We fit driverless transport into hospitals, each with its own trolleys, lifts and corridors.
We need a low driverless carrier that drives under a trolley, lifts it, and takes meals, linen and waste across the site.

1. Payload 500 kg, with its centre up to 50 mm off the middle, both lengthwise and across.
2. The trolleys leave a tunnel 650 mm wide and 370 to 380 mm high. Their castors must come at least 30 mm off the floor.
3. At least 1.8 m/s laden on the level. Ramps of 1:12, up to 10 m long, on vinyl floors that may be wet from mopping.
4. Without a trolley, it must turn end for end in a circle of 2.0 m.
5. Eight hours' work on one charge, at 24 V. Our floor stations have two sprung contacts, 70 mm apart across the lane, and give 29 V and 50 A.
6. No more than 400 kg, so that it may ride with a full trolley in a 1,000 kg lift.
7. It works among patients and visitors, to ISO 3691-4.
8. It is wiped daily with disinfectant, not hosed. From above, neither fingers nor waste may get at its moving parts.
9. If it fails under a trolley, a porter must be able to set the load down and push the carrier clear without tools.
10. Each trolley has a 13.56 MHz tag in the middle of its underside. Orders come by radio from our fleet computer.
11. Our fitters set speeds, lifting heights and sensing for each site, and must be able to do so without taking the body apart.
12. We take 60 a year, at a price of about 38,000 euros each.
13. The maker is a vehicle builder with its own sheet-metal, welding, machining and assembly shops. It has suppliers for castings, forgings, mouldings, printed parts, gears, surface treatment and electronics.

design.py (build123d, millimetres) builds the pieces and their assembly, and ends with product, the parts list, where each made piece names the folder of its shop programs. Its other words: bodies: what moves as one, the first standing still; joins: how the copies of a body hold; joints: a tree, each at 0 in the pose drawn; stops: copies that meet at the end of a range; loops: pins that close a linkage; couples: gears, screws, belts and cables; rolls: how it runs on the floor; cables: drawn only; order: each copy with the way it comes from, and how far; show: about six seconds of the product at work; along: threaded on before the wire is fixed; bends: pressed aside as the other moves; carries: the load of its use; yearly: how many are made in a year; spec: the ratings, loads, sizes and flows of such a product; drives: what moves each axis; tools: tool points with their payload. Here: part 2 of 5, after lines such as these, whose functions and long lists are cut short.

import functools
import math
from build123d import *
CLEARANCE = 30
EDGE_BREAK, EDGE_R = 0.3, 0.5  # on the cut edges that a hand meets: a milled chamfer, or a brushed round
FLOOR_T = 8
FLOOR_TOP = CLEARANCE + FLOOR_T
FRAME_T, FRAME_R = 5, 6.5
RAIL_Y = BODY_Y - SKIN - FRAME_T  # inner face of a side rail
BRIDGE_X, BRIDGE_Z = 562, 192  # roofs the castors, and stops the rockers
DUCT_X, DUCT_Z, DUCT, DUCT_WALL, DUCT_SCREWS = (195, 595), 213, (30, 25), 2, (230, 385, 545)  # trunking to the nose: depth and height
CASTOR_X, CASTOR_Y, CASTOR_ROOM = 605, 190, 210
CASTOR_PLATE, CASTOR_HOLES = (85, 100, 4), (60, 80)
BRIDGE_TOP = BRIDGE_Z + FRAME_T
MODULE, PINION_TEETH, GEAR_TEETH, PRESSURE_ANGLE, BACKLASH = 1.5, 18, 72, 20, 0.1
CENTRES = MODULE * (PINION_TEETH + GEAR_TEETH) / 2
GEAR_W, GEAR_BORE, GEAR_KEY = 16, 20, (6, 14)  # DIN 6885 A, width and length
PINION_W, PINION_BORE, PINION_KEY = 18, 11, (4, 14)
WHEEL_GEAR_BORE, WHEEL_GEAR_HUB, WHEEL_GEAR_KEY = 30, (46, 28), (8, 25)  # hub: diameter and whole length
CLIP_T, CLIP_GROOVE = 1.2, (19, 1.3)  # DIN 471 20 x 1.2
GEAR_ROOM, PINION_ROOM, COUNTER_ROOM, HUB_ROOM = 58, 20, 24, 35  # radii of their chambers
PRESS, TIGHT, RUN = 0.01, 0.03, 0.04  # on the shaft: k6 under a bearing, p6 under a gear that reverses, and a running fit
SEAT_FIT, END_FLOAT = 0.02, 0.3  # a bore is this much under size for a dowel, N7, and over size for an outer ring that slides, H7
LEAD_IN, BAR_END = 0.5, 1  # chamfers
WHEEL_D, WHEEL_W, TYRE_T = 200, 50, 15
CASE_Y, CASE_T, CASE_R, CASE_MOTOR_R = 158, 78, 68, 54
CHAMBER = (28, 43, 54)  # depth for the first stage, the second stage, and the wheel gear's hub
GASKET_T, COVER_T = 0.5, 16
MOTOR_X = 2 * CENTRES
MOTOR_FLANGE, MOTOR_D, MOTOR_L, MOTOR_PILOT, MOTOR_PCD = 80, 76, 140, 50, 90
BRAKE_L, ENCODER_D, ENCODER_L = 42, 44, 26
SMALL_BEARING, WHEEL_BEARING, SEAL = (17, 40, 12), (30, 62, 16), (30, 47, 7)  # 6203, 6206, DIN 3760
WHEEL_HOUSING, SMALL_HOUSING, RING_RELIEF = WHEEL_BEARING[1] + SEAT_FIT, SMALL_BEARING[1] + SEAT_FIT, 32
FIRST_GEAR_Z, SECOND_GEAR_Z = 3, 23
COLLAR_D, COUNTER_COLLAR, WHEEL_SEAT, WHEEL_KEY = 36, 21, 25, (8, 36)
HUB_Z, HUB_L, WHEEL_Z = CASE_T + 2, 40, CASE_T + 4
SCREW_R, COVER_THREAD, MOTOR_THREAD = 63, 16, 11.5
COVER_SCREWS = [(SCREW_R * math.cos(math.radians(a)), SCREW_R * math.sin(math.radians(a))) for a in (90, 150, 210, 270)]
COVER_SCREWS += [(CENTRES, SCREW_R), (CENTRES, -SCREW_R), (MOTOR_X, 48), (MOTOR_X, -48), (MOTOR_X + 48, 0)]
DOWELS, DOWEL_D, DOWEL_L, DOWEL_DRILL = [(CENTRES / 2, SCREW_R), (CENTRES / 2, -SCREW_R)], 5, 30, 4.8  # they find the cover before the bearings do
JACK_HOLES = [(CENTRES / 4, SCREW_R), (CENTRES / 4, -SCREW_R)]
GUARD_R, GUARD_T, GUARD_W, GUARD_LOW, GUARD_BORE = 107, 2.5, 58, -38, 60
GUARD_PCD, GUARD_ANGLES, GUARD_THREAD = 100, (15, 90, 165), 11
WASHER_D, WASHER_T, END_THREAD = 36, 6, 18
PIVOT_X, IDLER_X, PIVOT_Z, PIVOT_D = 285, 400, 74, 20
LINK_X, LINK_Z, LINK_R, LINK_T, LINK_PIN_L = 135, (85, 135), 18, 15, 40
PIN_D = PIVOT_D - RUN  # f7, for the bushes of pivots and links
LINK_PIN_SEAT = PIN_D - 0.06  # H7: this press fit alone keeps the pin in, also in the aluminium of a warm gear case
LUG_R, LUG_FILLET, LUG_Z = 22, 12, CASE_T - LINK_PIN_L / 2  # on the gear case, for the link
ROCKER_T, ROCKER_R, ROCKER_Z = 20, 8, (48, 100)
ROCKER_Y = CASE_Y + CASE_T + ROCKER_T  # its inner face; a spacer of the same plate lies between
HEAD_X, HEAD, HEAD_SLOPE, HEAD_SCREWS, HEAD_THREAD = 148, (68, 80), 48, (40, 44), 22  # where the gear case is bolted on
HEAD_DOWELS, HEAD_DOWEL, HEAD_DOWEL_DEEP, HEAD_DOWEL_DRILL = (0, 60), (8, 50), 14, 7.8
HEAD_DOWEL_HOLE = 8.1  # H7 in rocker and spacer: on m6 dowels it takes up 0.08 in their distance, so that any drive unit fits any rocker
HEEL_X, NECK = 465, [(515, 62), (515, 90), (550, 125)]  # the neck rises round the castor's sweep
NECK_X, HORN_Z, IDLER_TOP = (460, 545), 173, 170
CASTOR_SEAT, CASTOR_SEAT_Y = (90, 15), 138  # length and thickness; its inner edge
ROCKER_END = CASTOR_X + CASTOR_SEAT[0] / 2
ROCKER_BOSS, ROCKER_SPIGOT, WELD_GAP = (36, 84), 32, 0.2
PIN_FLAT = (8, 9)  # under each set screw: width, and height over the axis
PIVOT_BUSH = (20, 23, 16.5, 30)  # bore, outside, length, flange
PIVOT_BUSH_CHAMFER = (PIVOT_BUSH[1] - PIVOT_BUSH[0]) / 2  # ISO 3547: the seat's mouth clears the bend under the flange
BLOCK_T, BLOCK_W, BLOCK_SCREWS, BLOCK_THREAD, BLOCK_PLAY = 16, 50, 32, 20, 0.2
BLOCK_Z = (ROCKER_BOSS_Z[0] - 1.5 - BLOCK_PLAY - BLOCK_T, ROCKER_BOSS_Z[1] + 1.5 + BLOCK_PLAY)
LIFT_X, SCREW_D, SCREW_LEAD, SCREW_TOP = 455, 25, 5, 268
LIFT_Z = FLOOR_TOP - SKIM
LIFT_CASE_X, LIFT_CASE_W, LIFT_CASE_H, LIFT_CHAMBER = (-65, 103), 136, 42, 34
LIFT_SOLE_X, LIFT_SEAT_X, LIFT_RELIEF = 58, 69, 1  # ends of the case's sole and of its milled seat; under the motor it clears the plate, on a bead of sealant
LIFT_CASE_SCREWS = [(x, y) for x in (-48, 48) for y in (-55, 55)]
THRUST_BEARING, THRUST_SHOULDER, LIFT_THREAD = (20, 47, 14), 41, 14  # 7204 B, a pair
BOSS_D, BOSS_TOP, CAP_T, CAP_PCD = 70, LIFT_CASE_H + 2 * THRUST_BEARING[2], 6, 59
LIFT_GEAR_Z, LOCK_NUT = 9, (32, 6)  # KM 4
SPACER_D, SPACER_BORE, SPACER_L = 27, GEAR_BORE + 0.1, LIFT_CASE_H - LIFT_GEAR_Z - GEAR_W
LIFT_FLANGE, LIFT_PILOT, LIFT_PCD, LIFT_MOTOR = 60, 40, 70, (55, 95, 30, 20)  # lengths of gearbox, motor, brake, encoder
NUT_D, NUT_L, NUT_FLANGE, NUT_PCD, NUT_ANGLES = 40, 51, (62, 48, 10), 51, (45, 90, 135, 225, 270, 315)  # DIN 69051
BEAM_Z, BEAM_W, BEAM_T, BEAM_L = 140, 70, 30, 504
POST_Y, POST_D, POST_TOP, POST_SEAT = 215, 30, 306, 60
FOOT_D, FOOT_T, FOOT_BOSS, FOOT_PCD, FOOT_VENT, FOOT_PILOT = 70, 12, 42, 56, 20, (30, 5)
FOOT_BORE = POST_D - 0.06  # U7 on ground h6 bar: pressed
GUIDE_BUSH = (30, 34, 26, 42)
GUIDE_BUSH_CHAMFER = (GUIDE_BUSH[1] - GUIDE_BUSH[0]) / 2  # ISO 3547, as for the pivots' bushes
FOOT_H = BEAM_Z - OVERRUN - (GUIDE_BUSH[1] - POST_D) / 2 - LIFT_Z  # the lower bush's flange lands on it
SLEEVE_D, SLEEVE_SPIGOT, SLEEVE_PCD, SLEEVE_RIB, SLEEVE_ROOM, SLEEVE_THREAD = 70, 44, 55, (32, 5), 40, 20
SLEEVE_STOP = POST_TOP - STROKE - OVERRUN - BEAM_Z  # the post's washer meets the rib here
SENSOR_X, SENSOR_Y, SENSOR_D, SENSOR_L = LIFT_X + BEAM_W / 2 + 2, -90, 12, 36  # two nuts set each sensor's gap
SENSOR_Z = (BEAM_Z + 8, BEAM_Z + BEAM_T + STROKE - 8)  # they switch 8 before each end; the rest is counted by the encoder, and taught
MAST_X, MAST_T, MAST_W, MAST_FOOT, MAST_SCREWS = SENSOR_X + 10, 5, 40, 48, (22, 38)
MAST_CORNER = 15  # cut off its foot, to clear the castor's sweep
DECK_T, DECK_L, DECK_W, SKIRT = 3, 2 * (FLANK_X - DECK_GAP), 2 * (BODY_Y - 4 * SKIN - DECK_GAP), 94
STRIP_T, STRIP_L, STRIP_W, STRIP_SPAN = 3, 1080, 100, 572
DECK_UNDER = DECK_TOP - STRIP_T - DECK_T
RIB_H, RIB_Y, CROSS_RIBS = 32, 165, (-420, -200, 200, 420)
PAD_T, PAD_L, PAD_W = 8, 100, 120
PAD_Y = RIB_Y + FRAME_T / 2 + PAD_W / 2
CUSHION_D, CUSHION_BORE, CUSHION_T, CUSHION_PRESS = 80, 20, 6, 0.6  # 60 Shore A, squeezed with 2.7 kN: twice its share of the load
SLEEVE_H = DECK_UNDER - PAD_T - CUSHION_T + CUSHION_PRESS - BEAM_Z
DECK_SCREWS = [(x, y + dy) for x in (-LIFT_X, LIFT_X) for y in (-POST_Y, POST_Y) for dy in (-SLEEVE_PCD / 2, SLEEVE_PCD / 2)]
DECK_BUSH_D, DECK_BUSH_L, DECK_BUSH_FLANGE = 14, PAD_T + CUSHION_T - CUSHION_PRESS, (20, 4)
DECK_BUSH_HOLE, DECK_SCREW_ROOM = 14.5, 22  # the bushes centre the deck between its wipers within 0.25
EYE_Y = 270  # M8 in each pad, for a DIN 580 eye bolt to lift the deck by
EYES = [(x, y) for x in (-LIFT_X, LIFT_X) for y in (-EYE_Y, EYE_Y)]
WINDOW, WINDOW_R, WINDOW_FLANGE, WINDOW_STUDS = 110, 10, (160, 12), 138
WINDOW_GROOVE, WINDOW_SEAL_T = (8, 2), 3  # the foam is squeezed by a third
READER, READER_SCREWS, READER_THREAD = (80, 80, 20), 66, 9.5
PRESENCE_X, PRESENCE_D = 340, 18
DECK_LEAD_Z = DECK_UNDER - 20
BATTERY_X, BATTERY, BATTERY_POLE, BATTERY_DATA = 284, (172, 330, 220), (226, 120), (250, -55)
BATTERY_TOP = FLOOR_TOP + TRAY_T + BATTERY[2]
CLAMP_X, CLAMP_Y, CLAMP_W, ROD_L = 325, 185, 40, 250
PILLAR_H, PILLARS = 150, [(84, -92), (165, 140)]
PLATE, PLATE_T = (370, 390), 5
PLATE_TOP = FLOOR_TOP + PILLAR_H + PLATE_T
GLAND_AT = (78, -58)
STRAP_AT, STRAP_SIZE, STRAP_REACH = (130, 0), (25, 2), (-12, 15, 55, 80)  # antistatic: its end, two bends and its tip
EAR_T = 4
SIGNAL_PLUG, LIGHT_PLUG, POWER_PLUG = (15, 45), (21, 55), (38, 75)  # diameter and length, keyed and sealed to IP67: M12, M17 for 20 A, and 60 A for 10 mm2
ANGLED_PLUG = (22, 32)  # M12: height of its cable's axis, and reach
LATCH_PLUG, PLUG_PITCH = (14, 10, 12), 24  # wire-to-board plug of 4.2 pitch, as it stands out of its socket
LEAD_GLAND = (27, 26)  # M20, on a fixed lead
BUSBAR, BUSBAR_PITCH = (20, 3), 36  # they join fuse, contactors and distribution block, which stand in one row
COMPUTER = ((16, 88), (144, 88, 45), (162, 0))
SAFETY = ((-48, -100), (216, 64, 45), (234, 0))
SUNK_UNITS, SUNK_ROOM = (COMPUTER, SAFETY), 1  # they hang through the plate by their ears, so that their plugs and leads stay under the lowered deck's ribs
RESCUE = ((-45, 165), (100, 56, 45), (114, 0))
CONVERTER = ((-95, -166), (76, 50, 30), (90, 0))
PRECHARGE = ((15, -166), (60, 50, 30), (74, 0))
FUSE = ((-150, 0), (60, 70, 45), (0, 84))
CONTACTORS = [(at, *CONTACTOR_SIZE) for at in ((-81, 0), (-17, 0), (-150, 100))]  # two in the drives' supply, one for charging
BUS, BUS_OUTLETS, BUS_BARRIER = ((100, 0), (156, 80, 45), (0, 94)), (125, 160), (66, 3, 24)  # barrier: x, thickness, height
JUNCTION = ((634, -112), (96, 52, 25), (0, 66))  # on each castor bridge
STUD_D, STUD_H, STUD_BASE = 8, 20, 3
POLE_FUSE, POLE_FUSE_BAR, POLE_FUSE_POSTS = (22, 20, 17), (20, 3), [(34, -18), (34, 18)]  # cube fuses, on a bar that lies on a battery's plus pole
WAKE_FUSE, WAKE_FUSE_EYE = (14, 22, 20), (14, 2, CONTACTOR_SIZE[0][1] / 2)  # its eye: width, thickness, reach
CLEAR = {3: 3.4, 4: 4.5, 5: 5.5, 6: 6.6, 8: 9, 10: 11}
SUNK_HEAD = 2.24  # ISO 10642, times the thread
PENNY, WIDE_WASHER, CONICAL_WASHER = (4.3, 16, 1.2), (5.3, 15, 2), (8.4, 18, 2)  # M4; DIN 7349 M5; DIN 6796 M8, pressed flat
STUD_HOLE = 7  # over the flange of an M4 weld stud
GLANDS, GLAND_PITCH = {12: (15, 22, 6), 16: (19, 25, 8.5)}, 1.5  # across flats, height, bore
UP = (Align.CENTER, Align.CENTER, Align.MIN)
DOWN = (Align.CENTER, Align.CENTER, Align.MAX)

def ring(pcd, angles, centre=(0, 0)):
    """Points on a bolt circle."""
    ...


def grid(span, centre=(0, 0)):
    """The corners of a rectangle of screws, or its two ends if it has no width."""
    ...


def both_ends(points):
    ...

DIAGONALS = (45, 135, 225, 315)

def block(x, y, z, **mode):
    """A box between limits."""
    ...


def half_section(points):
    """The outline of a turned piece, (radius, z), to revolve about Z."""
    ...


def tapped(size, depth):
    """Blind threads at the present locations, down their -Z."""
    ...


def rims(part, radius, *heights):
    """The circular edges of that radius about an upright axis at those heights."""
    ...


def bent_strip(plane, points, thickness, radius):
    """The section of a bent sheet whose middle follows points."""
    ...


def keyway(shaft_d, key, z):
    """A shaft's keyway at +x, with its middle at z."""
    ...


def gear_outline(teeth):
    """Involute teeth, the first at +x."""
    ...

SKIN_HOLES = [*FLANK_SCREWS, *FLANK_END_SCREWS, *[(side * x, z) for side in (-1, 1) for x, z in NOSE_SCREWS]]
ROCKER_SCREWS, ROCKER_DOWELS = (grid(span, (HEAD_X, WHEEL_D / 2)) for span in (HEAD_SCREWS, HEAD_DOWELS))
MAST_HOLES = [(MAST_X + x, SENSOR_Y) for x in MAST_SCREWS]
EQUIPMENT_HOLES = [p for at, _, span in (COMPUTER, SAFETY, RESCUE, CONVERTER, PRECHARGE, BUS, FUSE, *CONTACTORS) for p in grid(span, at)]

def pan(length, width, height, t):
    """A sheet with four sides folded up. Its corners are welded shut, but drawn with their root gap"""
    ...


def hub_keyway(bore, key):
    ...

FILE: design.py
def make_circlip():
    r = CLIP_GROOVE[0] / 2
    with BuildPart() as clip:
        with BuildSketch():
            with Locations((0, 0.5)):
                Circle(r + 2.1)
            with Locations((0, -r - 1)):
                RectangleRounded(11.6, 5, 1.5)
            Circle(r, mode=Mode.SUBTRACT)
            Rectangle(3.6, 2 * r, align=(Align.CENTER, Align.MAX), mode=Mode.SUBTRACT)
            with Locations((-3.8, -r - 1.4), (3.8, -r - 1.4)):
                Circle(1, mode=Mode.SUBTRACT)
        extrude(amount=CLIP_T)
    return clip.part


def make_bearing_ring(size, outer):
    """The row of balls is drawn as a bead on the inner ring"""
    bore, outside, width = size
    race, play = bore / 2 + 0.16 * (outside - bore), 0.05 if outer else 0
    with BuildPart() as part:
        Cylinder(outside / 2 if outer else race, width, align=UP)
        with Locations((0, 0, width / 2)):
            Cylinder(race + 2 + play, width / 3 + 2 * play, mode=Mode.SUBTRACT if outer else Mode.ADD)
        Hole(race + play if outer else bore / 2)
        chamfer(rims(part.part, (outside if outer else bore) / 2, 0, width), 0.5)
        if outer:  # the seals lie back from the ring's faces
            with Locations((0, 0, 0), (0, 0, width)):
                Cylinder(outside / 2 - 0.14 * (outside - bore), 0.6, mode=Mode.SUBTRACT)
    return part.part


def make_shaft_seal():
    r, outer, w = SEAL[0] / 2, SEAL[1] / 2, SEAL[2]
    with BuildPart() as seal:
        revolve(half_section([(outer - 0.5, 0), (outer, 0.7), (outer, w - 0.7), (outer - 0.5, w), (outer - 2, w), (outer - 2, 2), (r + 2.2, 2), (r + 2.6, 6), (r + 1.6, 6.6), (r, 5), (r + 1.4, 2), (r + 1.5, 0)]), Axis.Z)
    return seal.part


def make_bush(size):
    bore, outside, length, flange = size
    wall = (outside - bore) / 2
    with BuildPart() as bush:
        Cylinder(outside / 2, length - wall, align=DOWN)
        chamfer(bush.edges().group_by(Axis.Z)[0], 0.4)
        Cylinder(flange / 2, wall, align=UP)
        Hole(bore / 2 + 0.02)
    return bush.part


def make_end_washer():
    with BuildPart() as washer:
        Cylinder(WASHER_D / 2, WASHER_T, align=UP)
        Hole(CLEAR[8] / 2)
    return washer.part


# ================================================================ drive unit
COVER_Z = -GASKET_T - COVER_T
JOURNAL_Z = -GASKET_T - SMALL_BEARING[2]
PINION_Z = FIRST_GEAR_Z - 1
MOTOR_HOLES = ring(MOTOR_PCD, DIAGONALS, (MOTOR_X, 0))
LUG_AT = (-LINK_X, LINK_Z[1] - WHEEL_D / 2)
CASE_SCREWS, CASE_DOWELS = (grid(span, (HEAD_X, 0)) for span in (HEAD_SCREWS, HEAD_DOWELS))
GUARD_HOLES = ring(GUARD_PCD, GUARD_ANGLES)
WHEEL_SEAT_END, COUNTER_SEAT_END = CHAMBER[2] + WHEEL_BEARING[2] + END_FLOAT, CHAMBER[1] + SMALL_BEARING[2] + END_FLOAT


def case_outline():
    with BuildSketch() as outline:
        lean = math.degrees(math.asin((CASE_R - CASE_MOTOR_R) / CENTRES))
        with BuildLine():
            tail = CenterArc((0, 0), CASE_R, 180, -90)
            shoulder = CenterArc((CENTRES, 0), CASE_R, 90, -lean)
            nose = CenterArc((MOTOR_X, 0), CASE_MOTOR_R, 90 - lean, lean - 90)
            Line(tail @ 1, shoulder @ 0)
            Line(shoulder @ 1, nose @ 0)
            mirror(about=Plane.XZ)
        make_face()
    return outline.sketch


def chamber_outline():
    with BuildSketch() as chamber:
        with Locations((0, 0), (CENTRES, 0)):
            Circle(GEAR_ROOM)
        with Locations((MOTOR_X, 0)):
            Circle(PINION_ROOM)
    return chamber.sketch


def deep_chamber_outline():
    with BuildSketch() as chamber:
        Circle(GEAR_ROOM)
        with Locations((CENTRES, 0)):
            Circle(COUNTER_ROOM)
    return chamber.sketch


def lug_outline():
    """The case with the lug that its link hangs from."""
    with BuildSketch() as lug:
        add(case_outline())
        with Locations(Vector(LUG_AT) / 2):
            SlotCenterToCenter(math.hypot(*LUG_AT), 2 * LUG_R, rotation=math.degrees(math.atan2(LUG_AT[1], LUG_AT[0])))
        fillet([v for v in lug.vertices() if -CASE_R - 1 < v.X < -CASE_R / 2 and abs(v.Y) > 1], LUG_FILLET)
    return lug.sketch


def make_gear_case():
    """Bolted to its rocker; the gears run in grease."""
    with BuildPart() as case:
        extrude(case_outline(), LUG_Z, dir=(0, 0, 1))
        extrude(Pos(0, 0, LUG_Z) * lug_outline(), CASE_T - LUG_Z, dir=(0, 0, 1))
        extrude(chamber_outline(), CHAMBER[0], mode=Mode.SUBTRACT)
        extrude(deep_chamber_outline(), CHAMBER[1], mode=Mode.SUBTRACT)
        Cylinder(HUB_ROOM, CHAMBER[2], align=UP, mode=Mode.SUBTRACT)
        Cylinder(WHEEL_HOUSING / 2, WHEEL_SEAT_END, align=UP, mode=Mode.SUBTRACT)
        Hole(SEAL[1] / 2)
        with Locations((CENTRES, 0)):
            Cylinder(SMALL_HOUSING / 2, COUNTER_SEAT_END, align=UP, mode=Mode.SUBTRACT)
            Cylinder(RING_RELIEF / 2, COUNTER_SEAT_END + 1, align=UP, mode=Mode.SUBTRACT)
        with Locations(LUG_AT):
            Hole(LINK_PIN_SEAT / 2)
        for d, z in ((WHEEL_HOUSING, CHAMBER[2]), (SMALL_HOUSING, CHAMBER[1]), (SEAL[1], CASE_T), (LINK_PIN_SEAT, CASE_T)):
            chamfer(rims(case.part, d / 2, z), LEAD_IN)
        with Locations(*[Location(p, (180, 0, 0)) for p in COVER_SCREWS]):
            tapped(5, COVER_THREAD)
        with Locations(*DOWELS):
            Cylinder((DOWEL_D - SEAT_FIT) / 2, DOWEL_L / 2, align=UP, mode=Mode.SUBTRACT)
            Cylinder(DOWEL_DRILL / 2, DOWEL_L / 2 + 2, align=UP, mode=Mode.SUBTRACT)
        with Locations((0, 0, CASE_T)):
            with Locations(*CASE_SCREWS):
                tapped(10, HEAD_THREAD)
            with Locations(*GUARD_HOLES):
                tapped(5, GUARD_THREAD)
            with Locations(*CASE_DOWELS):
                Cylinder((HEAD_DOWEL[0] - SEAT_FIT) / 2, HEAD_DOWEL_DEEP, align=DOWN, mode=Mode.SUBTRACT)
                Cylinder(HEAD_DOWEL_DRILL / 2, HEAD_DOWEL_DEEP + 2, align=DOWN, mode=Mode.SUBTRACT)
    return case.part


def make_wheel_guard():
    """Keeps what the tyre throws off out of the bay. It lies on the gear case with z = 0."""
    with BuildPart() as guard:
        revolve(half_section([(GUARD_BORE / 2, 0), (GUARD_R, 0), (GUARD_R, GUARD_W), (GUARD_R - GUARD_T, GUARD_W), (GUARD_R - GUARD_T, GUARD_T), (GUARD_BORE / 2, GUARD_T)]), Axis.Z)
        fillet(rims(guard.part, GUARD_R - GUARD_T, GUARD_T), 1)
        split(bisect_by=Plane.XZ.offset(-GUARD_LOW), keep=Keep.BOTTOM)
        with Locations(*GUARD_HOLES):
            Hole(CLEAR[5] / 2)
    return guard.part


def make_case_gasket():
    with BuildPart() as gasket:
        with BuildSketch():
            add(case_outline())
            add(chamber_outline(), mode=Mode.SUBTRACT)
            with Locations(*COVER_SCREWS, *DOWELS):
                Circle(CLEAR[5] / 2, mode=Mode.SUBTRACT)
        extrude(amount=GASKET_T, dir=(0, 0, -1))
    return gasket.part


def make_case_cover():
    """Carries the inner bearings and the motor. Its joint face is z = 0."""
    with BuildPart() as cover:
        extrude(case_outline(), COVER_T, dir=(0, 0, -1))
        with Locations((0, 0), (CENTRES, 0)):
            Cylinder(SMALL_HOUSING / 2, SMALL_BEARING[2], align=DOWN, mode=Mode.SUBTRACT)
            Cylinder(RING_RELIEF / 2, SMALL_BEARING[2] + 1, align=DOWN, mode=Mode.SUBTRACT)
        with Locations((MOTOR_X, 0)):
            Hole(MOTOR_PILOT / 2)
        chamfer(rims(cover.part, SMALL_HOUSING / 2, 0) + rims(cover.part, MOTOR_PILOT / 2, -COVER_T), LEAD_IN)
        with Locations(*COVER_SCREWS):
            Hole(CLEAR[5] / 2)
        with Locations(*DOWELS):
            Hole((DOWEL_D + SEAT_FIT) / 2)
        with Locations(*JACK_HOLES):
            Hole(5 / 2)  # M5, for screws that jack it off
        with Locations(*[Location((*p, -COVER_T), (180, 0, 0)) for p in MOTOR_HOLES]):  # blind, to keep the grease in
            tapped(5, MOTOR_THREAD)
    return cover.part


def stepped(start, *steps):
    """A shaft's half section from steps of (diameter, z of its end)."""
    points, z = [(0, start)], start
    for d, end in steps:
        points += [(d / 2, z), (d / 2, end)]
        z = end
    return half_section([*points, (0, z)])


SHAFT_END = HUB_Z + HUB_L - 1
WHEEL_KEY_Z, WHEEL_GEAR_KEY_Z, COLLAR_Z = HUB_Z + HUB_L / 2 - 0.5, SECOND_GEAR_Z + WHEEL_GEAR_HUB[1] / 2, SECOND_GEAR_Z + WHEEL_GEAR_HUB[1]


def make_wheel_shaft():
    journal, gear, main, seat = SMALL_BEARING[0] + PRESS, WHEEL_GEAR_BORE + TIGHT, WHEEL_BEARING[0] + PRESS, WHEEL_SEAT - PRESS
    with BuildPart() as shaft:
        revolve(stepped(JOURNAL_Z, (journal, -GASKET_T), (COUNTER_COLLAR, SECOND_GEAR_Z), (gear, COLLAR_Z), (COLLAR_D, CHAMBER[2]), (main, HUB_Z), (seat, SHAFT_END)), Axis.Z)
        for d, z in ((journal, JOURNAL_Z), (gear, SECOND_GEAR_Z), (main, HUB_Z), (seat, SHAFT_END)):
            chamfer(rims(shaft.part, d / 2, z), LEAD_IN)
        extrude(keyway(WHEEL_GEAR_BORE, WHEEL_GEAR_KEY, WHEEL_GEAR_KEY_Z), 5, mode=Mode.SUBTRACT)
        extrude(keyway(WHEEL_SEAT, WHEEL_KEY, WHEEL_KEY_Z), 5, mode=Mode.SUBTRACT)
        with Locations((0, 0, SHAFT_END)):
            tapped(8, END_THREAD)
    return shaft.part


COUNTER_TEETH_Z = (FIRST_GEAR_Z + GEAR_W, CHAMBER[1] - 2)


def make_countershaft():
    """The second stage's pinion is cut on it."""
    journal, gear, end = SMALL_BEARING[0] + PRESS, GEAR_BORE + TIGHT, CHAMBER[1] + SMALL_BEARING[2]
    seat = (gear, FIRST_GEAR_Z - CLIP_GROOVE[1]), (CLIP_GROOVE[0], FIRST_GEAR_Z), (gear, FIRST_GEAR_Z + GEAR_W)
    with BuildPart() as shaft:
        revolve(stepped(JOURNAL_Z, (journal, -GASKET_T), *seat, (COUNTER_COLLAR, CHAMBER[1]), (journal, end)), Axis.Z)
        for d, z in ((journal, JOURNAL_Z), (gear, -GASKET_T), (journal, end)):
            chamfer(rims(shaft.part, d / 2, z), LEAD_IN)
        extrude(keyway(GEAR_BORE, GEAR_KEY, FIRST_GEAR_Z + GEAR_W / 2), 5, mode=Mode.SUBTRACT)
        extrude(Pos(0, 0, COUNTER_TEETH_Z[0]) * gear_outline(PINION_TEETH), COUNTER_TEETH_Z[1] - COUNTER_TEETH_Z[0], dir=(0, 0, 1))
    return shaft.part


def make_wheel_centre():
    rim, inner, outer, web = WHEEL_D / 2 - TYRE_T, WHEEL_Z, WHEEL_Z + WHEEL_W, HUB_Z + HUB_L / 2
    with BuildPart() as centre:
        revolve(half_section([(WHEEL_SEAT / 2, HUB_Z), (25, HUB_Z), (28, web - 6), (rim - 12, web - 6), (rim - 9, inner), (rim, inner), (rim, outer), (rim - 9, outer), (rim - 12, web + 6), (28, web + 6), (25, HUB_Z + HUB_L), (WHEEL_SEAT / 2, HUB_Z + HUB_L)]), Axis.Z)
        chamfer(rims(centre.part, WHEEL_SEAT / 2, HUB_Z), 0.4)
        extrude(hub_keyway(WHEEL_SEAT, WHEEL_KEY), outer, mode=Mode.SUBTRACT)
        with PolarLocations(50, 5):
            Hole(10, outer)
    return centre.part


def make_wheel_tyre():
    with BuildPart() as tyre:
        with Locations((0, 0, WHEEL_Z)):
            Cylinder(WHEEL_D / 2, WHEEL_W, align=UP)
        fillet(tyre.edges().filter_by(GeomType.CIRCLE), 5)
        Hole(WHEEL_D / 2 - TYRE_T, WHEEL_Z + WHEEL_W)
    return tyre.part


def plug(d, length):
    """A round plug with its coupling ring, up the present locations' Z."""
    Cylinder(d / 2 - 1.5, length, align=UP)
    with Locations((0, 0, length / 2)):
        Cylinder(d / 2, length / 2)


def angled_plug():
    """An M12 plug that stands up the present locations' Z, and whose cable leaves along their X."""
    (d, _), (high, reach) = SIGNAL_PLUG, ANGLED_PLUG
    plug(d, high + d / 2)
    with Locations(Location((0, 0, high), (0, 90, 0))):
        Cylinder(d / 2 - 2, reach, align=UP)


# The motor's frame: flange at z = 0, shaft up. Its power lead is fixed, and plugs into the servo drive.
MOTOR_BOX, MOTOR_LEAD_Y = (-88, -60), MOTOR_D / 2 + 22
BRAKE_Z, ENCODER_Z = -MOTOR_L, -MOTOR_L - BRAKE_L
BRAKE_SOCKET = Plane((1 - MOTOR_D / 2, 0, BRAKE_Z - 24), (0, 0, -1), (-1, 0, 0)).location
ENCODER_SOCKET = Plane((ENCODER_D / 2 - 1, 0, ENCODER_Z - ENCODER_L / 2), (0, 1, 0), (1, 0, 0)).location  # to the servo drive
SAFE_SOCKET = Location((0, 0, ENCODER_Z - ENCODER_L), (180, 0, 0))  # to the safety controller


def make_motor_stator():
    with BuildPart() as stator:
        with BuildSketch():
            RectangleRounded(MOTOR_FLANGE, MOTOR_FLANGE, 6)
            with Locations(*ring(MOTOR_PCD, DIAGONALS)):
                Circle(CLEAR[5] / 2, mode=Mode.SUBTRACT)
        extrude(amount=-10)
        Cylinder(MOTOR_D / 2, MOTOR_L, align=DOWN)
        Cylinder((MOTOR_PILOT - RUN) / 2, 3, align=UP)
        block((-14, 14), (MOTOR_D / 2 - 4, MOTOR_LEAD_Y + 14), MOTOR_BOX)  # terminal box
        with Locations((0, MOTOR_LEAD_Y, MOTOR_BOX[1])):
            plug(*LEAD_GLAND)
        with Locations((0, 0, -20)):  # room for the rotor
            Cylinder(21, MOTOR_L - 40, align=DOWN, mode=Mode.SUBTRACT)
        Hole(7.02, MOTOR_L)
    return stator.part


def pinion_shaft(shoulder):
    """The end of a motor's shaft that takes the pinion, from its shoulder up."""
    with BuildPart() as end:
        with Locations((0, 0, shoulder)):
            Cylinder((PINION_BORE - PRESS) / 2, PINION_W - 0.5, align=UP)
        chamfer(end.edges().group_by(Axis.Z)[-1], LEAD_IN)
        extrude(keyway(PINION_BORE, PINION_KEY, shoulder + PINION_W / 2), 4, mode=Mode.SUBTRACT)
        with Locations((0, 0, shoulder + PINION_W - 0.5)):
            tapped(4, 11)
    return end.part


def make_motor_rotor():
    with BuildPart() as rotor:
        revolve(stepped(ENCODER_Z - ENCODER_L + 4, (8, ENCODER_Z), (10, BRAKE_Z), (14, 20.2 - MOTOR_L), (41, -20.2), (14, PINION_Z - COVER_Z)), Axis.Z)
        add(pinion_shaft(PINION_Z - COVER_Z))
    return rotor.part


def make_brake_body():
    with BuildPart() as brake:
        with Locations((0, 0, BRAKE_Z)):
            Cylinder(MOTOR_D / 2, BRAKE_L, align=DOWN)
            with Locations((0, 0, -5)):  # the disc lies between flange and armature
                Cylinder(MOTOR_D / 2, 5.7, align=DOWN, mode=Mode.SUBTRACT)
                with PolarLocations(33, 3, 90):
                    Cylinder(3.5, 5.7, align=DOWN)
            Hole(10, BRAKE_L)
        with Locations(BRAKE_SOCKET):
            angled_plug()
    return brake.part


def make_brake_disc():
    with BuildPart() as disc:
        with Locations((0, 0, BRAKE_Z - 5.1)):
            Cylinder(28, 5.5, align=DOWN)
            Cylinder(9, 14, align=DOWN)
            Hole(5, 14)
    return disc.part


def make_encoder():
    with BuildPart() as encoder:
        with Locations((0, 0, ENCODER_Z)):
            Cylinder(ENCODER_D / 2, ENCODER_L, align=DOWN)
        fillet(encoder.edges().group_by(Axis.Z)[0], 2)
        with Locations(ENCODER_SOCKET):
            angled_plug()
        with Locations(SAFE_SOCKET):
            plug(*SIGNAL_PLUG)
        with Locations((0, 0, ENCODER_Z)):
            Cylinder(5.2, ENCODER_L - 3, align=DOWN, mode=Mode.SUBTRACT)
    return encoder.part


# ================================================================ rockers
def swing_to(point, height):
    """Degrees by which a drive rocker turns, castor down, until that point of it is at that height."""
    x, z = point[0] - PIVOT_X, point[1] - PIVOT_Z
    return round(math.degrees(math.atan2(z, x) - math.asin((height - PIVOT_Z) / math.hypot(x, z))), 2)


HORN, HEEL = (ROCKER_END, HORN_Z), (HEEL_X, ROCKER_Z[0])
SWING = [swing_to(HORN, BRIDGE_Z), swing_to(HEEL, FLOOR_TOP)]  # the horn meets the bridge, or the heel the floor plate


def rocker_outline(pivot_x, top, tail, sharp):
    """From its tail, under the pivot, over the castor and back. Corners that aren't stops are rounded."""
    corners = [*tail, HEEL, *NECK, (ROCKER_END, NECK[-1][1]), (ROCKER_END, top), (NECK_X[1], top), (NECK_X[0], ROCKER_Z[1])]
    with BuildSketch() as outline:
        with BuildLine():
            Polyline(*corners, close=True)
        make_face()
        fillet([v for v in outline.vertices() if all(math.dist((v.X, v.Y), p) > 1 for p in sharp)], ROCKER_R)
        with Locations((pivot_x, PIVOT_Z)):
            Circle((ROCKER_SPIGOT + WELD_GAP) / 2, mode=Mode.SUBTRACT)
    return outline.sketch


def head_holes():
    with Locations(*ROCKER_SCREWS):
        Hole(CLEAR[10] / 2)
    with Locations(*ROCKER_DOWELS):
        Hole(HEAD_DOWEL_HOLE / 2)


def make_drive_rocker():
    (back, low), _, _, (front, high) = grid(HEAD, (HEAD_X, WHEEL_D / 2))
    tail = [(front + HEAD_SLOPE, ROCKER_Z[1]), (front, high), (back, high), (back, low), (front, low), (front + HEAD_SLOPE, ROCKER_Z[0])]
    with BuildPart() as rocker:
        extrude(rocker_outline(PIVOT_X, HORN_Z, tail, (HORN, HEEL)), ROCKER_T, dir=(0, 0, 1))
        head_holes()
    return rocker.part


def make_idler_rocker():
    waist, end = IDLER_X - ROCKER_BOSS[0], LINK_X - LUG_R
    tail = [(waist, ROCKER_Z[1]), (end, LINK_Z[0] + LINK_R), (end, LINK_Z[0] - LINK_R), (waist, ROCKER_Z[0])]
    with BuildPart() as rocker:
        extrude(rocker_outline(IDLER_X, IDLER_TOP, tail, [(ROCKER_END, IDLER_TOP)]), ROCKER_T, dir=(0, 0, 1))
        with Locations((LINK_X, LINK_Z[0])):
            Hole(LINK_PIN_SEAT / 2)
    return rocker.part


def make_rocker_spacer():
    with BuildPart() as spacer:
        with BuildSketch(), Locations((HEAD_X, WHEEL_D / 2)):
            RectangleRounded(*HEAD, ROCKER_R)
        extrude(amount=ROCKER_T)
        head_holes()
    return spacer.part


def make_rocker_boss():
    d, length = ROCKER_BOSS
    with BuildPart() as boss:
        revolve(stepped(0, (d, length - ROCKER_T), (ROCKER_SPIGOT, length)), Axis.Z)
        Hole(PIVOT_BUSH[1] / 2)
        chamfer(rims(boss.part, PIVOT_BUSH[1] / 2, 0, length), PIVOT_BUSH_CHAMFER)
        chamfer(rims(boss.part, ROCKER_SPIGOT / 2, length), LEAD_IN)
    return boss.part


def make_castor_seat():
    """Welded to the inner face of a rocker; the castor's king pin is its origin."""
    with BuildPart() as seat:
        block((-CASTOR_SEAT[0] / 2, CASTOR_SEAT[0] / 2), (CASTOR_Y - ROCKER_Y, CASTOR_Y - CASTOR_SEAT_Y), (0, CASTOR_SEAT[1]))
        fillet(seat.edges().filter_by(Axis.Z).group_by(Axis.Y)[-1], ROCKER_R)
        with Locations(*grid(CASTOR_HOLES)):
            Hole(8 / 2)  # M8
    return seat.part


LINK_EYES = [(0, z) for z in LINK_Z]


def link_outline():
    with BuildSketch() as outline, Locations((0, sum(LINK_Z) / 2)):
        SlotCenterToCenter(LINK_Z[1] - LINK_Z[0], 2 * LINK_R, rotation=90)
    return outline.sketch


def make_rocker_link():
    """Its pins come from opposite sides, so it is shut in between gear case and idler."""
    with BuildPart() as link:
        extrude(link_outline(), LINK_T)
        with Locations(*LINK_EYES):
            Hole(PIVOT_BUSH[1] / 2)
        chamfer(rims(link.part, PIVOT_BUSH[1] / 2, 0, LINK_T), PIVOT_BUSH_CHAMFER)
    return link.part


def make_link_pin():
    """Half of it is pressed into gear case or idler, and the link's bush runs on the rest."""
    with BuildPart() as pin:
        Cylinder(PIN_D / 2, LINK_PIN_L, align=UP)
        chamfer(pin.edges().filter_by(GeomType.CIRCLE), BAR_END)
    return pin.part


BLOCK_FOOT = FLOOR_TOP - PIVOT_Z
BLOCK_THREADS = [(x, BLOCK_FOOT, BLOCK_T / 2) for x in (-BLOCK_SCREWS / 2, BLOCK_SCREWS / 2)]


def block_outline():
    with BuildSketch() as outline:
        with Locations((0, BLOCK_FOOT)):
            Rectangle(BLOCK_W, PIVOT_D - BLOCK_FOOT, align=(Align.CENTER, Align.MIN))
        fillet(outline.vertices().group_by(Axis.Y)[-1], 18)
    return outline.sketch


def make_pivot_block():
    with BuildPart() as pillow:
        extrude(block_outline(), BLOCK_T, dir=(0, 0, 1))
        Hole(PIVOT_D / 2)
        chamfer(rims(pillow.part, PIVOT_D / 2, 0, BLOCK_T), LEAD_IN)
        with Locations(*[Location(p, (90, 0, 0)) for p in BLOCK_THREADS]):
            tapped(8, BLOCK_THREAD)
        with Locations(Location((0, PIVOT_D, BLOCK_T / 2), (90, 0, 0))):
            Hole(6 / 2, PIVOT_D - 5)  # M6 set screw
    return pillow.part


PIN_L = BLOCK_Z[1] + BLOCK_T - BLOCK_Z[0]
FLATS_Z = (BLOCK_T / 2, PIN_L - BLOCK_T / 2)


def make_pivot_pin():
    with BuildPart() as pin:
        Cylinder(PIN_D / 2, PIN_L, align=UP)
        chamfer(pin.edges().filter_by(GeomType.CIRCLE), BAR_END)
        with Locations(*[(0, PIN_FLAT[1], z) for z in FLATS_Z]):
            Box(PIVOT_D, PIVOT_D, PIN_FLAT[0], align=(Align.CENTER, Align.MIN, Align.CENTER), mode=Mode.SUBTRACT)
    return pin.part


# ================================================================ lift
LIFT_MOTOR_HOLES = ring(LIFT_PCD, DIAGONALS, (CENTRES, 0))
LIFT_PINION_Z = LIFT_GEAR_Z + GEAR_W + 1  # its upper face
LIFT_POWER_SOCKET, LIFT_ENCODER_SOCKET = (Location((0, 2 - d / 2, z), (90, 0, 0)) for d, z in ((LIFT_FLANGE - 2, -95), (ENCODER_D, 10 - sum(LIFT_MOTOR))))
LIFT_SAFE_SOCKET = Plane((0, LIFT_FLANGE / 2 - 2, -137), (1, 0, 0), (0, 1, 0)).location  # the brake, and the encoder's second channel


def lift_case_outline(grow=0, end=LIFT_CASE_X[1]):
    with BuildSketch() as outline:
        with Locations(((LIFT_CASE_X[0] + end) / 2, 0)):
            RectangleRounded(end - LIFT_CASE_X[0] + 2 * grow, LIFT_CASE_W + 2 * grow, 13 + grow)
    return outline.sketch


def lift_chamber_outline():
    with BuildSketch() as chamber:
        Circle(GEAR_ROOM)
        with Locations((CENTRES, 0)):
            Circle(COUNTER_ROOM)
    return chamber.sketch


def make_lift_case():
    """Open below; the floor plate closes it."""
    with BuildPart() as case:
        extrude(lift_case_outline(), LIFT_CASE_H)
        Cylinder(BOSS_D / 2, BOSS_TOP, align=UP)
        extrude(lift_chamber_outline(), LIFT_CHAMBER, mode=Mode.SUBTRACT)
        block((LIFT_SOLE_X, LIFT_CASE_X[1]), (-LIFT_CASE_W / 2, LIFT_CASE_W / 2), (0, LIFT_RELIEF), mode=Mode.SUBTRACT)
        with Locations((0, 0, BOSS_TOP)):
            CounterBoreHole(THRUST_SHOULDER / 2, THRUST_BEARING[1] / 2, BOSS_TOP - LIFT_CASE_H)
        with Locations((CENTRES, 0)):
            Hole(LIFT_PILOT / 2)
        chamfer(rims(case.part, THRUST_BEARING[1] / 2, BOSS_TOP), LEAD_IN)
        with Locations(*LIFT_CASE_SCREWS):
            Hole(CLEAR[8] / 2)
        with Locations(*[(*p, BOSS_TOP) for p in ring(CAP_PCD, DIAGONALS)]):
            tapped(5, LIFT_THREAD)
        with Locations(*[(*p, LIFT_CASE_H) for p in LIFT_MOTOR_HOLES]):
            tapped(5, LIFT_THREAD)
    return case.part


def make_bearing_cap():
    with BuildPart() as cap:
        Cylinder(BOSS_D / 2, CAP_T, align=UP)
        Hole(THRUST_BEARING[1] / 2 - 4)
        with Locations(*ring(CAP_PCD, DIAGONALS)):
            Hole(CLEAR[5] / 2)
    return cap.part

def make_gear_spacer():
    with BuildPart() as spacer:
        Cylinder(SPACER_D / 2, SPACER_L, align=UP)
        Hole(SPACER_BORE / 2)
        chamfer(spacer.edges().filter_by(GeomType.CIRCLE), LEAD_IN)
    return spacer.part


def make_ball_screw():
    """Cut to length, and its end machined to order."""
    end = LIFT_GEAR_Z - LOCK_NUT[1] - 1
    with BuildPart() as screw:
        revolve(stepped(end, (GEAR_BORE, LIFT_CASE_H), (THRUST_BEARING[0] + PRESS, BOSS_TOP), (SCREW_D, SCREW_TOP - LIFT_Z)), Axis.Z)
        chamfer(rims(screw.part, GEAR_BORE / 2, end) + rims(screw.part, SCREW_D / 2, SCREW_TOP - LIFT_Z), LEAD_IN)
        extrude(keyway(GEAR_BORE, GEAR_KEY, LIFT_GEAR_Z + GEAR_W / 2), 5, mode=Mode.SUBTRACT)
    return screw.part


def make_ball_nut():
    """The face that carries the beam is z = 0."""
    with BuildPart() as nut:
        Cylinder(NUT_FLANGE[0] / 2, NUT_FLANGE[2], align=DOWN)
        Box(NUT_FLANGE[1], NUT_FLANGE[0], NUT_FLANGE[2], align=DOWN, mode=Mode.INTERSECT)
        Cylinder((NUT_D - RUN) / 2, NUT_L - NUT_FLANGE[2], align=UP)
        chamfer(nut.edges().group_by(Axis.Z)[-1], 0.8)
        Hole(SCREW_D / 2 + 0.05)
        with Locations(*ring(NUT_PCD, NUT_ANGLES)):
            Hole(CLEAR[6] / 2, NUT_FLANGE[2])
    return nut.part


def make_lock_nut():
    with BuildPart() as nut:
        Cylinder(LOCK_NUT[0] / 2, LOCK_NUT[1], align=DOWN)
        Hole(GEAR_BORE / 2)
        with PolarLocations(LOCK_NUT[0] / 2, 4):
            Box(4, 4, LOCK_NUT[1], align=DOWN, mode=Mode.SUBTRACT)
    return nut.part


def make_lift_gearbox():
    with BuildPart() as gearbox:
        with BuildSketch():
            RectangleRounded(LIFT_FLANGE, LIFT_FLANGE, 4)
            with Locations(*ring(LIFT_PCD, DIAGONALS)):
                Circle(CLEAR[5] / 2, mode=Mode.SUBTRACT)
        extrude(amount=-10)
        Cylinder(LIFT_FLANGE / 2 - 2, LIFT_MOTOR[0], align=DOWN)
        Cylinder((LIFT_PILOT - RUN) / 2, 3, align=UP)
        with Locations((0, 0, -15)):  # room for the planet carrier
            Cylinder(22, 20, align=DOWN, mode=Mode.SUBTRACT)
        Hole(7.02, 20)
    return gearbox.part


def make_lift_motor():
    """Motor, brake and encoder, one behind the other."""
    with BuildPart() as motor:
        z = -LIFT_MOTOR[0]
        for d, length in zip((LIFT_FLANGE - 2, LIFT_FLANGE - 6, ENCODER_D), LIFT_MOTOR[1:]):
            with Locations((0, 0, z)):
                Cylinder(d / 2, length, align=DOWN)
            z -= length
        fillet(motor.edges().group_by(Axis.Z)[0], 2)
        for socket, size in ((LIFT_POWER_SOCKET, LIGHT_PLUG), (LIFT_ENCODER_SOCKET, SIGNAL_PLUG)):
            with Locations(socket):
                plug(*size)
        with Locations(LIFT_SAFE_SOCKET):
            angled_plug()
    return motor.part


def make_lift_output():
    with BuildPart() as output:
        revolve(stepped(-34.8, (42, -15.2), (14, LIFT_CASE_H - LIFT_PINION_Z)), Axis.Z)
        add(pinion_shaft(LIFT_CASE_H - LIFT_PINION_Z))
    return output.part


SLEEVE_HOLES = [p for y in (-POST_Y, POST_Y) for p in ring(SLEEVE_PCD, DIAGONALS, (0, y))]
SLEEVE_TOP_HOLES = grid((0, SLEEVE_PCD))


def make_lift_beam():
    with BuildPart() as beam:
        Box(BEAM_W, BEAM_L, BEAM_T, align=UP)
        Hole(NUT_D / 2)
        with Locations((0, -POST_Y), (0, POST_Y)):
            Hole(SLEEVE_SPIGOT / 2)
        chamfer(rims(beam.part, NUT_D / 2, 0) + rims(beam.part, SLEEVE_SPIGOT / 2, BEAM_T), LEAD_IN)
        with Locations(*SLEEVE_HOLES):
            Hole(CLEAR[6] / 2)
        with Locations(*[Location(p, (180, 0, 0)) for p in ring(NUT_PCD, NUT_ANGLES)]):
            tapped(6, LIFT_THREAD)
    return beam.part


def make_guide_sleeve():
    """Rides on a post in two bushes, and carries a corner of the deck."""
    with BuildPart() as sleeve:
        revolve(stepped(0, (SLEEVE_SPIGOT - RUN, BEAM_T), (SLEEVE_D, SLEEVE_H)), Axis.Z)
        Cylinder(GUIDE_BUSH[1] / 2, SLEEVE_STOP - SLEEVE_RIB[1], align=UP, mode=Mode.SUBTRACT)
        with Locations((0, 0, SLEEVE_H)):
            CounterBoreHole(SLEEVE_RIB[0] / 2, SLEEVE_ROOM / 2, SLEEVE_H - SLEEVE_STOP)
        chamfer(rims(sleeve.part, GUIDE_BUSH[1] / 2, 0), GUIDE_BUSH_CHAMFER)
        for d, z in ((SLEEVE_SPIGOT - RUN, 0), (SLEEVE_D, SLEEVE_H), (SLEEVE_ROOM, SLEEVE_H)):
            chamfer(rims(sleeve.part, d / 2, z), LEAD_IN)
        with Locations(*[Location((*p, BEAM_T), (180, 0, 0)) for p in ring(SLEEVE_PCD, DIAGONALS)]):
            tapped(6, SLEEVE_THREAD)
        with Locations(*[(*p, SLEEVE_H) for p in SLEEVE_TOP_HOLES]):
            tapped(8, SLEEVE_THREAD)
    return sleeve.part


POST_Z = LIFT_Z + FOOT_H - POST_SEAT
POST_L = POST_TOP - POST_Z


def make_guide_post():
    with BuildPart() as post:
        Cylinder(POST_D / 2, POST_L, align=UP)
        chamfer(post.edges().filter_by(GeomType.CIRCLE), BAR_END)
        with Locations((0, 0, POST_L)):
            tapped(8, END_THREAD)
    return post.part


def make_post_foot():
    with BuildPart() as foot:
        revolve(stepped(-FOOT_PILOT[1], (FOOT_PILOT[0] - RUN, 0), (FOOT_D, FOOT_T), (FOOT_BOSS, FOOT_H)), Axis.Z)
        with Locations((0, 0, FOOT_H)):
            CounterBoreHole(FOOT_VENT / 2, FOOT_BORE / 2, POST_SEAT)
        for d, z in ((FOOT_BORE, FOOT_H), (FOOT_BOSS, FOOT_H), (FOOT_D, FOOT_T), (FOOT_PILOT[0] - RUN, -FOOT_PILOT[1])):
            chamfer(rims(foot.part, d / 2, z), LEAD_IN)
        with Locations(*ring(FOOT_PCD, DIAGONALS)):
            Hole(CLEAR[6] / 2)
    return foot.part


def make_sensor_mast():
    x, low = MAST_X + MAST_T / 2, FLOOR_TOP + MAST_T / 2
    with BuildPart() as mast:
        extrude(bent_strip(Plane.XZ.offset(-SENSOR_Y), [(MAST_X + MAST_FOOT, low), (x, low), (x, SENSOR_Z[1] + 16)], MAST_T, FRAME_R), MAST_W / 2, both=True)
        chamfer(mast.edges().filter_by(Axis.Z).group_by(Axis.X)[-1].sort_by(Axis.Y)[0], MAST_CORNER)
        with Locations(*[(*p, low) for p in MAST_HOLES]):
            Hole(CLEAR[6] / 2, MAST_T)
        with Locations(*[Location((x, SENSOR_Y, z), (0, 90, 0)) for z in SENSOR_Z]):
            Hole(SENSOR_D / 2 + 0.2, MAST_T)
    return mast.part


def make_limit_sensor():
    with BuildPart() as sensor:
        Cylinder(SENSOR_D / 2, SENSOR_L, align=UP)
        chamfer(sensor.edges().filter_by(GeomType.CIRCLE), LEAD_IN)
    return sensor.part


# ================================================================ deck
WINDOW_HOLES = grid((WINDOW_STUDS, WINDOW_STUDS))
READER_HOLES = grid((READER_SCREWS, READER_SCREWS))
READER_Z = DECK_UNDER - WINDOW_FLANGE[1]
PAD_HOLES, PAD_EYE = grid((0, SLEEVE_PCD), (0, POST_Y - PAD_Y)), (0, EYE_Y - PAD_Y)


def sunk(size):
    """Countersunk holes for ISO 10642 at the present locations."""
    CounterSinkHole(CLEAR[size] / 2, SUNK_HEAD * size / 2, counter_sink_angle=90)


def make_deck(edge=EDGE_R):
    """Its top face is z = 0; the skirt hides the stroke."""
    with BuildPart() as deck:
        add(pan(DECK_L, DECK_W, SKIRT, DECK_T), rotation=(180, 0, 0))
        extrude(window_outline(0.5), -DECK_T, mode=Mode.SUBTRACT)
        with Locations(*DECK_SCREWS, *EYES):
            Hole(DECK_SCREW_ROOM / 2, DECK_T)
        with Locations((-PRESENCE_X, 0), (PRESENCE_X, 0)):
            Hole(PRESENCE_D / 2 + 0.2, DECK_T)
        if edge:  # the skirt's rim and corners, and the openings in the top
            skirt = [e for e in deck.edges() if e.center().Z < -SKIRT / 2 and e.length > SKIRT / 2]
            fillet([*skirt, *deck.faces().sort_by(Axis.Z)[-1].inner_wires().edges()], edge)
    return deck.part


def make_long_rib():
    with BuildPart() as rib:
        Box(DECK_L - 4 * DECK_T - 2, FRAME_T, RIB_H, align=DOWN)
    return rib.part


def make_cross_rib():
    with BuildPart() as rib:
        Box(FRAME_T, 2 * RIB_Y - FRAME_T, RIB_H, align=DOWN)
        with Locations(Location((0, 0, DECK_LEAD_Z - DECK_UNDER), (0, 90, 0))):
            Hole(12 / 2)  # M12 x 1.5
    return rib.part


def make_deck_pad():
    with BuildPart() as pad:
        with BuildSketch():
            RectangleRounded(PAD_L, PAD_W, 6)
        extrude(amount=-PAD_T)
        with Locations(*PAD_HOLES):
            Hole(DECK_BUSH_HOLE / 2)
        with Locations(PAD_EYE):
            Hole(8 / 2)  # M8
    return pad.part


def make_deck_cushion():
    with BuildPart() as cushion:
        with BuildSketch():
            Circle(CUSHION_D / 2)
            Circle(CUSHION_BORE / 2, mode=Mode.SUBTRACT)
            with Locations(*SLEEVE_TOP_HOLES):
                Circle(DECK_BUSH_D / 2, mode=Mode.SUBTRACT)
        extrude(amount=CUSHION_T)
    return cushion.part


def make_deck_bush():
    """Screwed hard on a guide sleeve; its length sets the cushion's squeeze. Its flange bears on z = 0."""
    with BuildPart() as bush:
        revolve(stepped(-DECK_BUSH_L, (DECK_BUSH_D, 0), DECK_BUSH_FLANGE), Axis.Z)
        chamfer(rims(bush.part, DECK_BUSH_D / 2, -DECK_BUSH_L), LEAD_IN)
        with Locations((0, 0, DECK_BUSH_FLANGE[1])):
            sunk(8)
    return bush.part


def make_load_strip():
    with BuildPart() as strip:
        with BuildSketch():
            with Locations((0, (STRIP_SPAN - STRIP_W) / 2)):
                RectangleRounded(STRIP_L, STRIP_W, 10)
            with Locations(*[p for p in DECK_SCREWS + EYES if p[1] > 0]):
                Circle(DECK_SCREW_ROOM / 2, mode=Mode.SUBTRACT)
        extrude(amount=STRIP_T)
    return strip.part


def window_outline(grow=0):
    with BuildSketch() as outline:
        RectangleRounded(WINDOW + 2 * grow, WINDOW + 2 * grow, WINDOW_R + grow)
    return outline.sketch


def make_window_seal():
    with BuildPart() as seal:
        with BuildSketch():
            add(window_outline(WINDOW_GROOVE[0] - 0.5))
            add(window_outline(0.5), mode=Mode.SUBTRACT)
        extrude(amount=WINDOW_SEAL_T)
    return seal.part


def make_reader_window():
    with BuildPart() as window:
        with BuildSketch():
            RectangleRounded(WINDOW_FLANGE[0], WINDOW_FLANGE[0], WINDOW_R)
        extrude(amount=-WINDOW_FLANGE[1])
        extrude(window_outline(WINDOW_GROOVE[0]), -WINDOW_GROOVE[1], mode=Mode.SUBTRACT)
        extrude(Pos(0, 0, -WINDOW_GROOVE[1]) * window_outline(), WINDOW_GROOVE[1] + DECK_T)
        with Locations(*WINDOW_HOLES):
            Hole(STUD_HOLE / 2)
        with Locations(*[Location((*p, -WINDOW_FLANGE[1]), (180, 0, 0)) for p in READER_HOLES]):
            tapped(4, READER_THREAD)
    return window.part


def make_tag_reader():
    with BuildPart() as reader:
        Box(*READER, align=DOWN)
        fillet(reader.edges().filter_by(Axis.Z), 6)
        with Locations(*[Location((*p, -READER[2]), (180, 0, 0)) for p in READER_HOLES]):
            CounterBoreHole(CLEAR[4] / 2, 4.5, READER[2] - EAR_T)
        for turn in (0, 180, 90):  # two sensor inputs and the line to the computer
            with Locations(Rot(0, 0, turn) * Location((READER[0] / 2, 0, DECK_LEAD_Z - READER_Z), (0, 90, 0))):
                plug(*SIGNAL_PLUG)
    return reader.part


def make_presence_sensor():
    with BuildPart() as sensor:
        Cylinder(PRESENCE_D / 2 + 3, 2, align=UP)
        Cylinder(PRESENCE_D / 2, 30, align=DOWN)
    return sensor.part


# ================================================================ electrics
BATTERY_SOCKET = Location((BATTERY_DATA[0] - BATTERY_X, BATTERY_DATA[1], BATTERY[2]), 180)


def stud():
    """An M8 terminal at the present locations."""
    Cylinder(7, STUD_BASE, align=UP)
    Cylinder(STUD_D / 2, STUD_H, align=UP)


def make_battery():
    with BuildPart() as battery:
        Box(*BATTERY, align=UP)
        fillet(battery.edges().filter_by(Axis.Z), 6)
        chamfer(battery.edges().group_by(Axis.Z)[0], 2)
        with Locations(*[(BATTERY_POLE[0] - BATTERY_X, y, BATTERY[2]) for y in (-BATTERY_POLE[1], BATTERY_POLE[1])]):
            Cylinder(11, STUD_BASE, align=UP)
            Cylinder(STUD_D / 2, STUD_H, align=UP)
        with Locations(BATTERY_SOCKET):
            angled_plug()
        with Locations((0, -BATTERY[1] / 2, BATTERY[2] - 35), (0, BATTERY[1] / 2, BATTERY[2] - 35)):  # grips
            Box(100, 24, 25, mode=Mode.SUBTRACT)
    return battery.part


def make_pole_fuse(posts):
    """The pole passes through its bar at the origin; each cable is bolted on a fuse."""
    width, t = POLE_FUSE_BAR
    with BuildPart() as fuse:
        with BuildSketch():
            for post in posts:
                SlotCenterPoint(Vector(post) / 2, post, width)
        extrude(amount=t)
        Hole(CONICAL_WASHER[0] / 2)
        with Locations(*posts):
            Box(POLE_FUSE[0], POLE_FUSE[0], POLE_FUSE[2] / 2, align=UP)
            Box(*POLE_FUSE, align=UP)
            with Locations((0, 0, POLE_FUSE[2])):
                stud()
    return fuse.part


def make_wake_fuse():
    """Its eye lies on a stud, so that no thin wire comes before the fuse, and its holder against the contactor's side."""
    width, t, reach = WAKE_FUSE_EYE
    with BuildPart() as fuse:
        with BuildSketch():
            Circle(CONICAL_WASHER[1] / 2)
            Rectangle(width, reach, align=(Align.CENTER, Align.MIN))
        extrude(amount=t)
        Hole(CONICAL_WASHER[0] / 2)
        with Locations((0, reach)):
            Box(*WAKE_FUSE, align=(Align.CENTER, Align.MIN, Align.CENTER))
    return fuse.part


def make_battery_clamp():
    with BuildPart() as bar:
        with BuildSketch():
            RectangleRounded(CLAMP_W, 2 * CLAMP_Y + 30, 8)
            with Locations((0, -CLAMP_Y), (0, CLAMP_Y)):
                Circle(CLEAR[8] / 2, mode=Mode.SUBTRACT)
        extrude(amount=FRAME_T)
    return bar.part


def make_equipment_plate():
    with BuildPart() as plate:
        with BuildSketch():
            RectangleRounded(*PLATE, 10)
            for centre, (length, width, _), _ in SUNK_UNITS:
                with Locations(centre):
                    RectangleRounded(length + 2 * SUNK_ROOM, width + 2 * SUNK_ROOM, 4, mode=Mode.SUBTRACT)
            with Locations(*both_ends(PILLARS)):
                Circle(CLEAR[6] / 2, mode=Mode.SUBTRACT)
            with Locations(*both_ends([GLAND_AT])):
                Circle(16 / 2, mode=Mode.SUBTRACT)  # M16 x 1.5
            with Locations(*EQUIPMENT_HOLES):
                Circle(4 / 2, mode=Mode.SUBTRACT)  # M4
        extrude(amount=-PLATE_T)
    return plate.part


def make_gland(size):
    across, high, bore = GLANDS[size]
    with BuildPart() as gland:
        with Locations((0, 0, 5.5)):
            Cylinder(0.56 * across, high - 5.5, align=UP)
        fillet(gland.edges().group_by(Axis.Z)[-1], 2.5)
        with BuildSketch():
            RegularPolygon(across / 2, 6, major_radius=False)
        extrude(amount=3.5)
        with Locations((0, 0, -8)):
            Cylinder(size / 2, 14, align=UP)
        Hole(bore / 2)
    return gland.part


DUCT_FRAME = Plane.XZ.offset(-RAIL_Y).location * Pos(0, DUCT_Z)  # its base on z = 0


def make_duct():
    depth, high = DUCT
    with BuildPart() as duct:
        block(DUCT_X, (-high / 2, high / 2), (0, depth - DUCT_WALL))
        block(DUCT_X, (DUCT_WALL - high / 2, high / 2 - DUCT_WALL), (DUCT_WALL, depth), mode=Mode.SUBTRACT)
        with Locations(*[(x, 0) for x in DUCT_SCREWS]):
            Hole(CLEAR[4] / 2)
        with Locations(*[(x, 0) for x, z in SKIN_HOLES if z == DUCT_Z and DUCT_X[0] < x < DUCT_X[1]]):  # for the tips of the flank's screws
            Hole(STUD_HOLE / 2)
    return duct.part


def make_duct_lid():
    # It snaps on with two beads, which are not drawn
    depth, high = DUCT
    with BuildPart() as lid:
        block(DUCT_X, (-high / 2 - 1, high / 2 + 1), (depth - 6, depth))
        block(DUCT_X, (-high / 2, high / 2), (0, depth - DUCT_WALL), mode=Mode.SUBTRACT)
    return lid.part


def make_earth_strap():
    width, t = STRAP_SIZE
    with BuildPart() as strap:
        extrude(bent_strip(Plane.XZ, list(zip(STRAP_REACH, (CLEARANCE - t / 2, CLEARANCE - t / 2, t / 2, t / 2))), t, 10), width / 2, both=True)
        Hole(CLEAR[6] / 2)
    return strap.part


def make_pillar():
    with BuildPart() as pillar:
        with BuildSketch():
            RegularPolygon(13 / 2, 6, major_radius=False)
        extrude(amount=PILLAR_H)
        Cylinder(6 / 2, FLOOR_T, align=DOWN)
        with Locations((0, 0, PILLAR_H)):
            Hole(6 / 2, 12)  # M6
    return pillar.part


def sockets(unit, count, z):
    """Where the cables leave the plugs that stand in two rows on a unit."""
    (x, y), (_, width, _), _ = unit
    across = math.ceil(count / 2)
    return [(x + (k - (across - 1) / 2) * PLUG_PITCH, y + side * (width / 2 - 14), z) for side in (-1, 1) for k in range(across)][-count:]


def studs(unit):
    """Where the cable lugs lie on a unit's two studs."""
    (x, y), (length, _, height), _ = unit
    return [(x + side * (length / 2 - 11), y, PLATE_TOP + height + STUD_BASE + 4) for side in (-1, 1)]


def side_plug(unit):
    """The small plug beside a unit's studs."""
    (x, y), (_, width, height), _ = unit
    return (x, y - width / 2 + 5, PLATE_TOP + height + LATCH_PLUG[2])


COMPUTER_PLUGS, SAFETY_PLUGS = (sockets(unit, count, PLATE_TOP + EAR_T + SIGNAL_PLUG[1]) for unit, count in ((COMPUTER, 12), (SAFETY, 18)))
JUNCTION_PLUGS = sockets(JUNCTION, 8, BRIDGE_TOP + JUNCTION[1][2] + SIGNAL_PLUG[1])
RESCUE_PLUGS, CONVERTER_PLUGS, PRECHARGE_PLUGS = (sockets(unit, count, PLATE_TOP + unit[1][2] + LATCH_PLUG[2]) for unit, count in ((RESCUE, 6), (CONVERTER, 5), (PRECHARGE, 3)))
FUSE_PLUGS = [(x, *side_plug(FUSE)[1:]) for x, _ in grid((PLUG_PITCH, 0), FUSE[0])]  # logic, precharge
# Fused taps: precharge, minus of the converter, plus and minus of the reserve.
BUS_PLUGS = [(BUS_OUTLETS[1] - row * PLUG_PITCH, k * PLUG_PITCH, PLATE_TOP + BUS[1][2] + LATCH_PLUG[2]) for row, k in ((0, -1), (0, 0), (0, 1), (1, 0))]
# No stud takes more than one heavy lug.
FUSE_STUDS, CHARGE_STUDS = studs(FUSE), studs(CONTACTORS[2])  # from the isolator, to the contactors; to the battery, from the shoe
BUS_STUDS = [studs(BUS)[0], *[(BUS[0][0], y, studs(BUS)[0][2]) for y in (-20, 20)]]  # plus; behind the barrier, minus of charger and battery
BUS_OUTLET_Y, BUS_OUTLET_Z = BUS[1][1] / 2 + LEAD_GLAND[1], PLATE_TOP + 22
BUSBARS = [(studs(unit)[1][0] + BUSBAR_PITCH / 2, 0) for unit in (FUSE, *CONTACTORS[:2])]
BUSBAR_Z = PLATE_TOP + BUS[1][2] + STUD_BASE
BUSBAR_STUDS = [p for middle in BUSBARS for p in grid((BUSBAR_PITCH, 0), middle)]
CABLE_STUDS = [p[:2] for p in (FUSE_STUDS[0], *BUS_STUDS[1:], CHARGE_STUDS[0])]
PLUS_POLE, MINUS_POLE = (Pos(BATTERY_POLE[0], side * BATTERY_POLE[1], BATTERY_TOP + STUD_BASE) for side in (-1, 1))
WAKE_STUD = Pos(*CHARGE_STUDS[1][:2], BUSBAR_Z)


def make_unit(unit, plugs=(), latched=(), posts=(), fins=0):
    """A bought unit on two ears, with its M12 plugs, latching plugs or studs on top."""
    (x, y), size, span = unit
    top = EAR_T if unit in SUNK_UNITS else size[2]
    on_top = lambda points: [(px - x, py - y, top) for px, py, _ in points]
    with BuildPart() as box:
        with Locations((0, 0, top)):
            Box(*size, align=DOWN)
        fillet(box.edges().filter_by(Axis.Z), 3)
        if fins:
            with Locations((0, 0, top - size[2])), GridLocations(8, 0, fins, 1):
                Box(4, size[1], 10, mode=Mode.SUBTRACT)
        with BuildSketch():
            SlotOverall(max(span) + 14, 16, rotation=90 if span[1] else 0)
        extrude(amount=EAR_T)
        with Locations(*grid(span)):
            Hole(CLEAR[4] / 2, EAR_T)
        for socket in on_top(plugs):
            with Locations(socket):
                plug(*SIGNAL_PLUG)
        for socket in on_top(latched):
            with Locations(socket):
                Box(*LATCH_PLUG, align=UP)
        for post in on_top(posts):
            with Locations(post):
                stud()
    return box.part
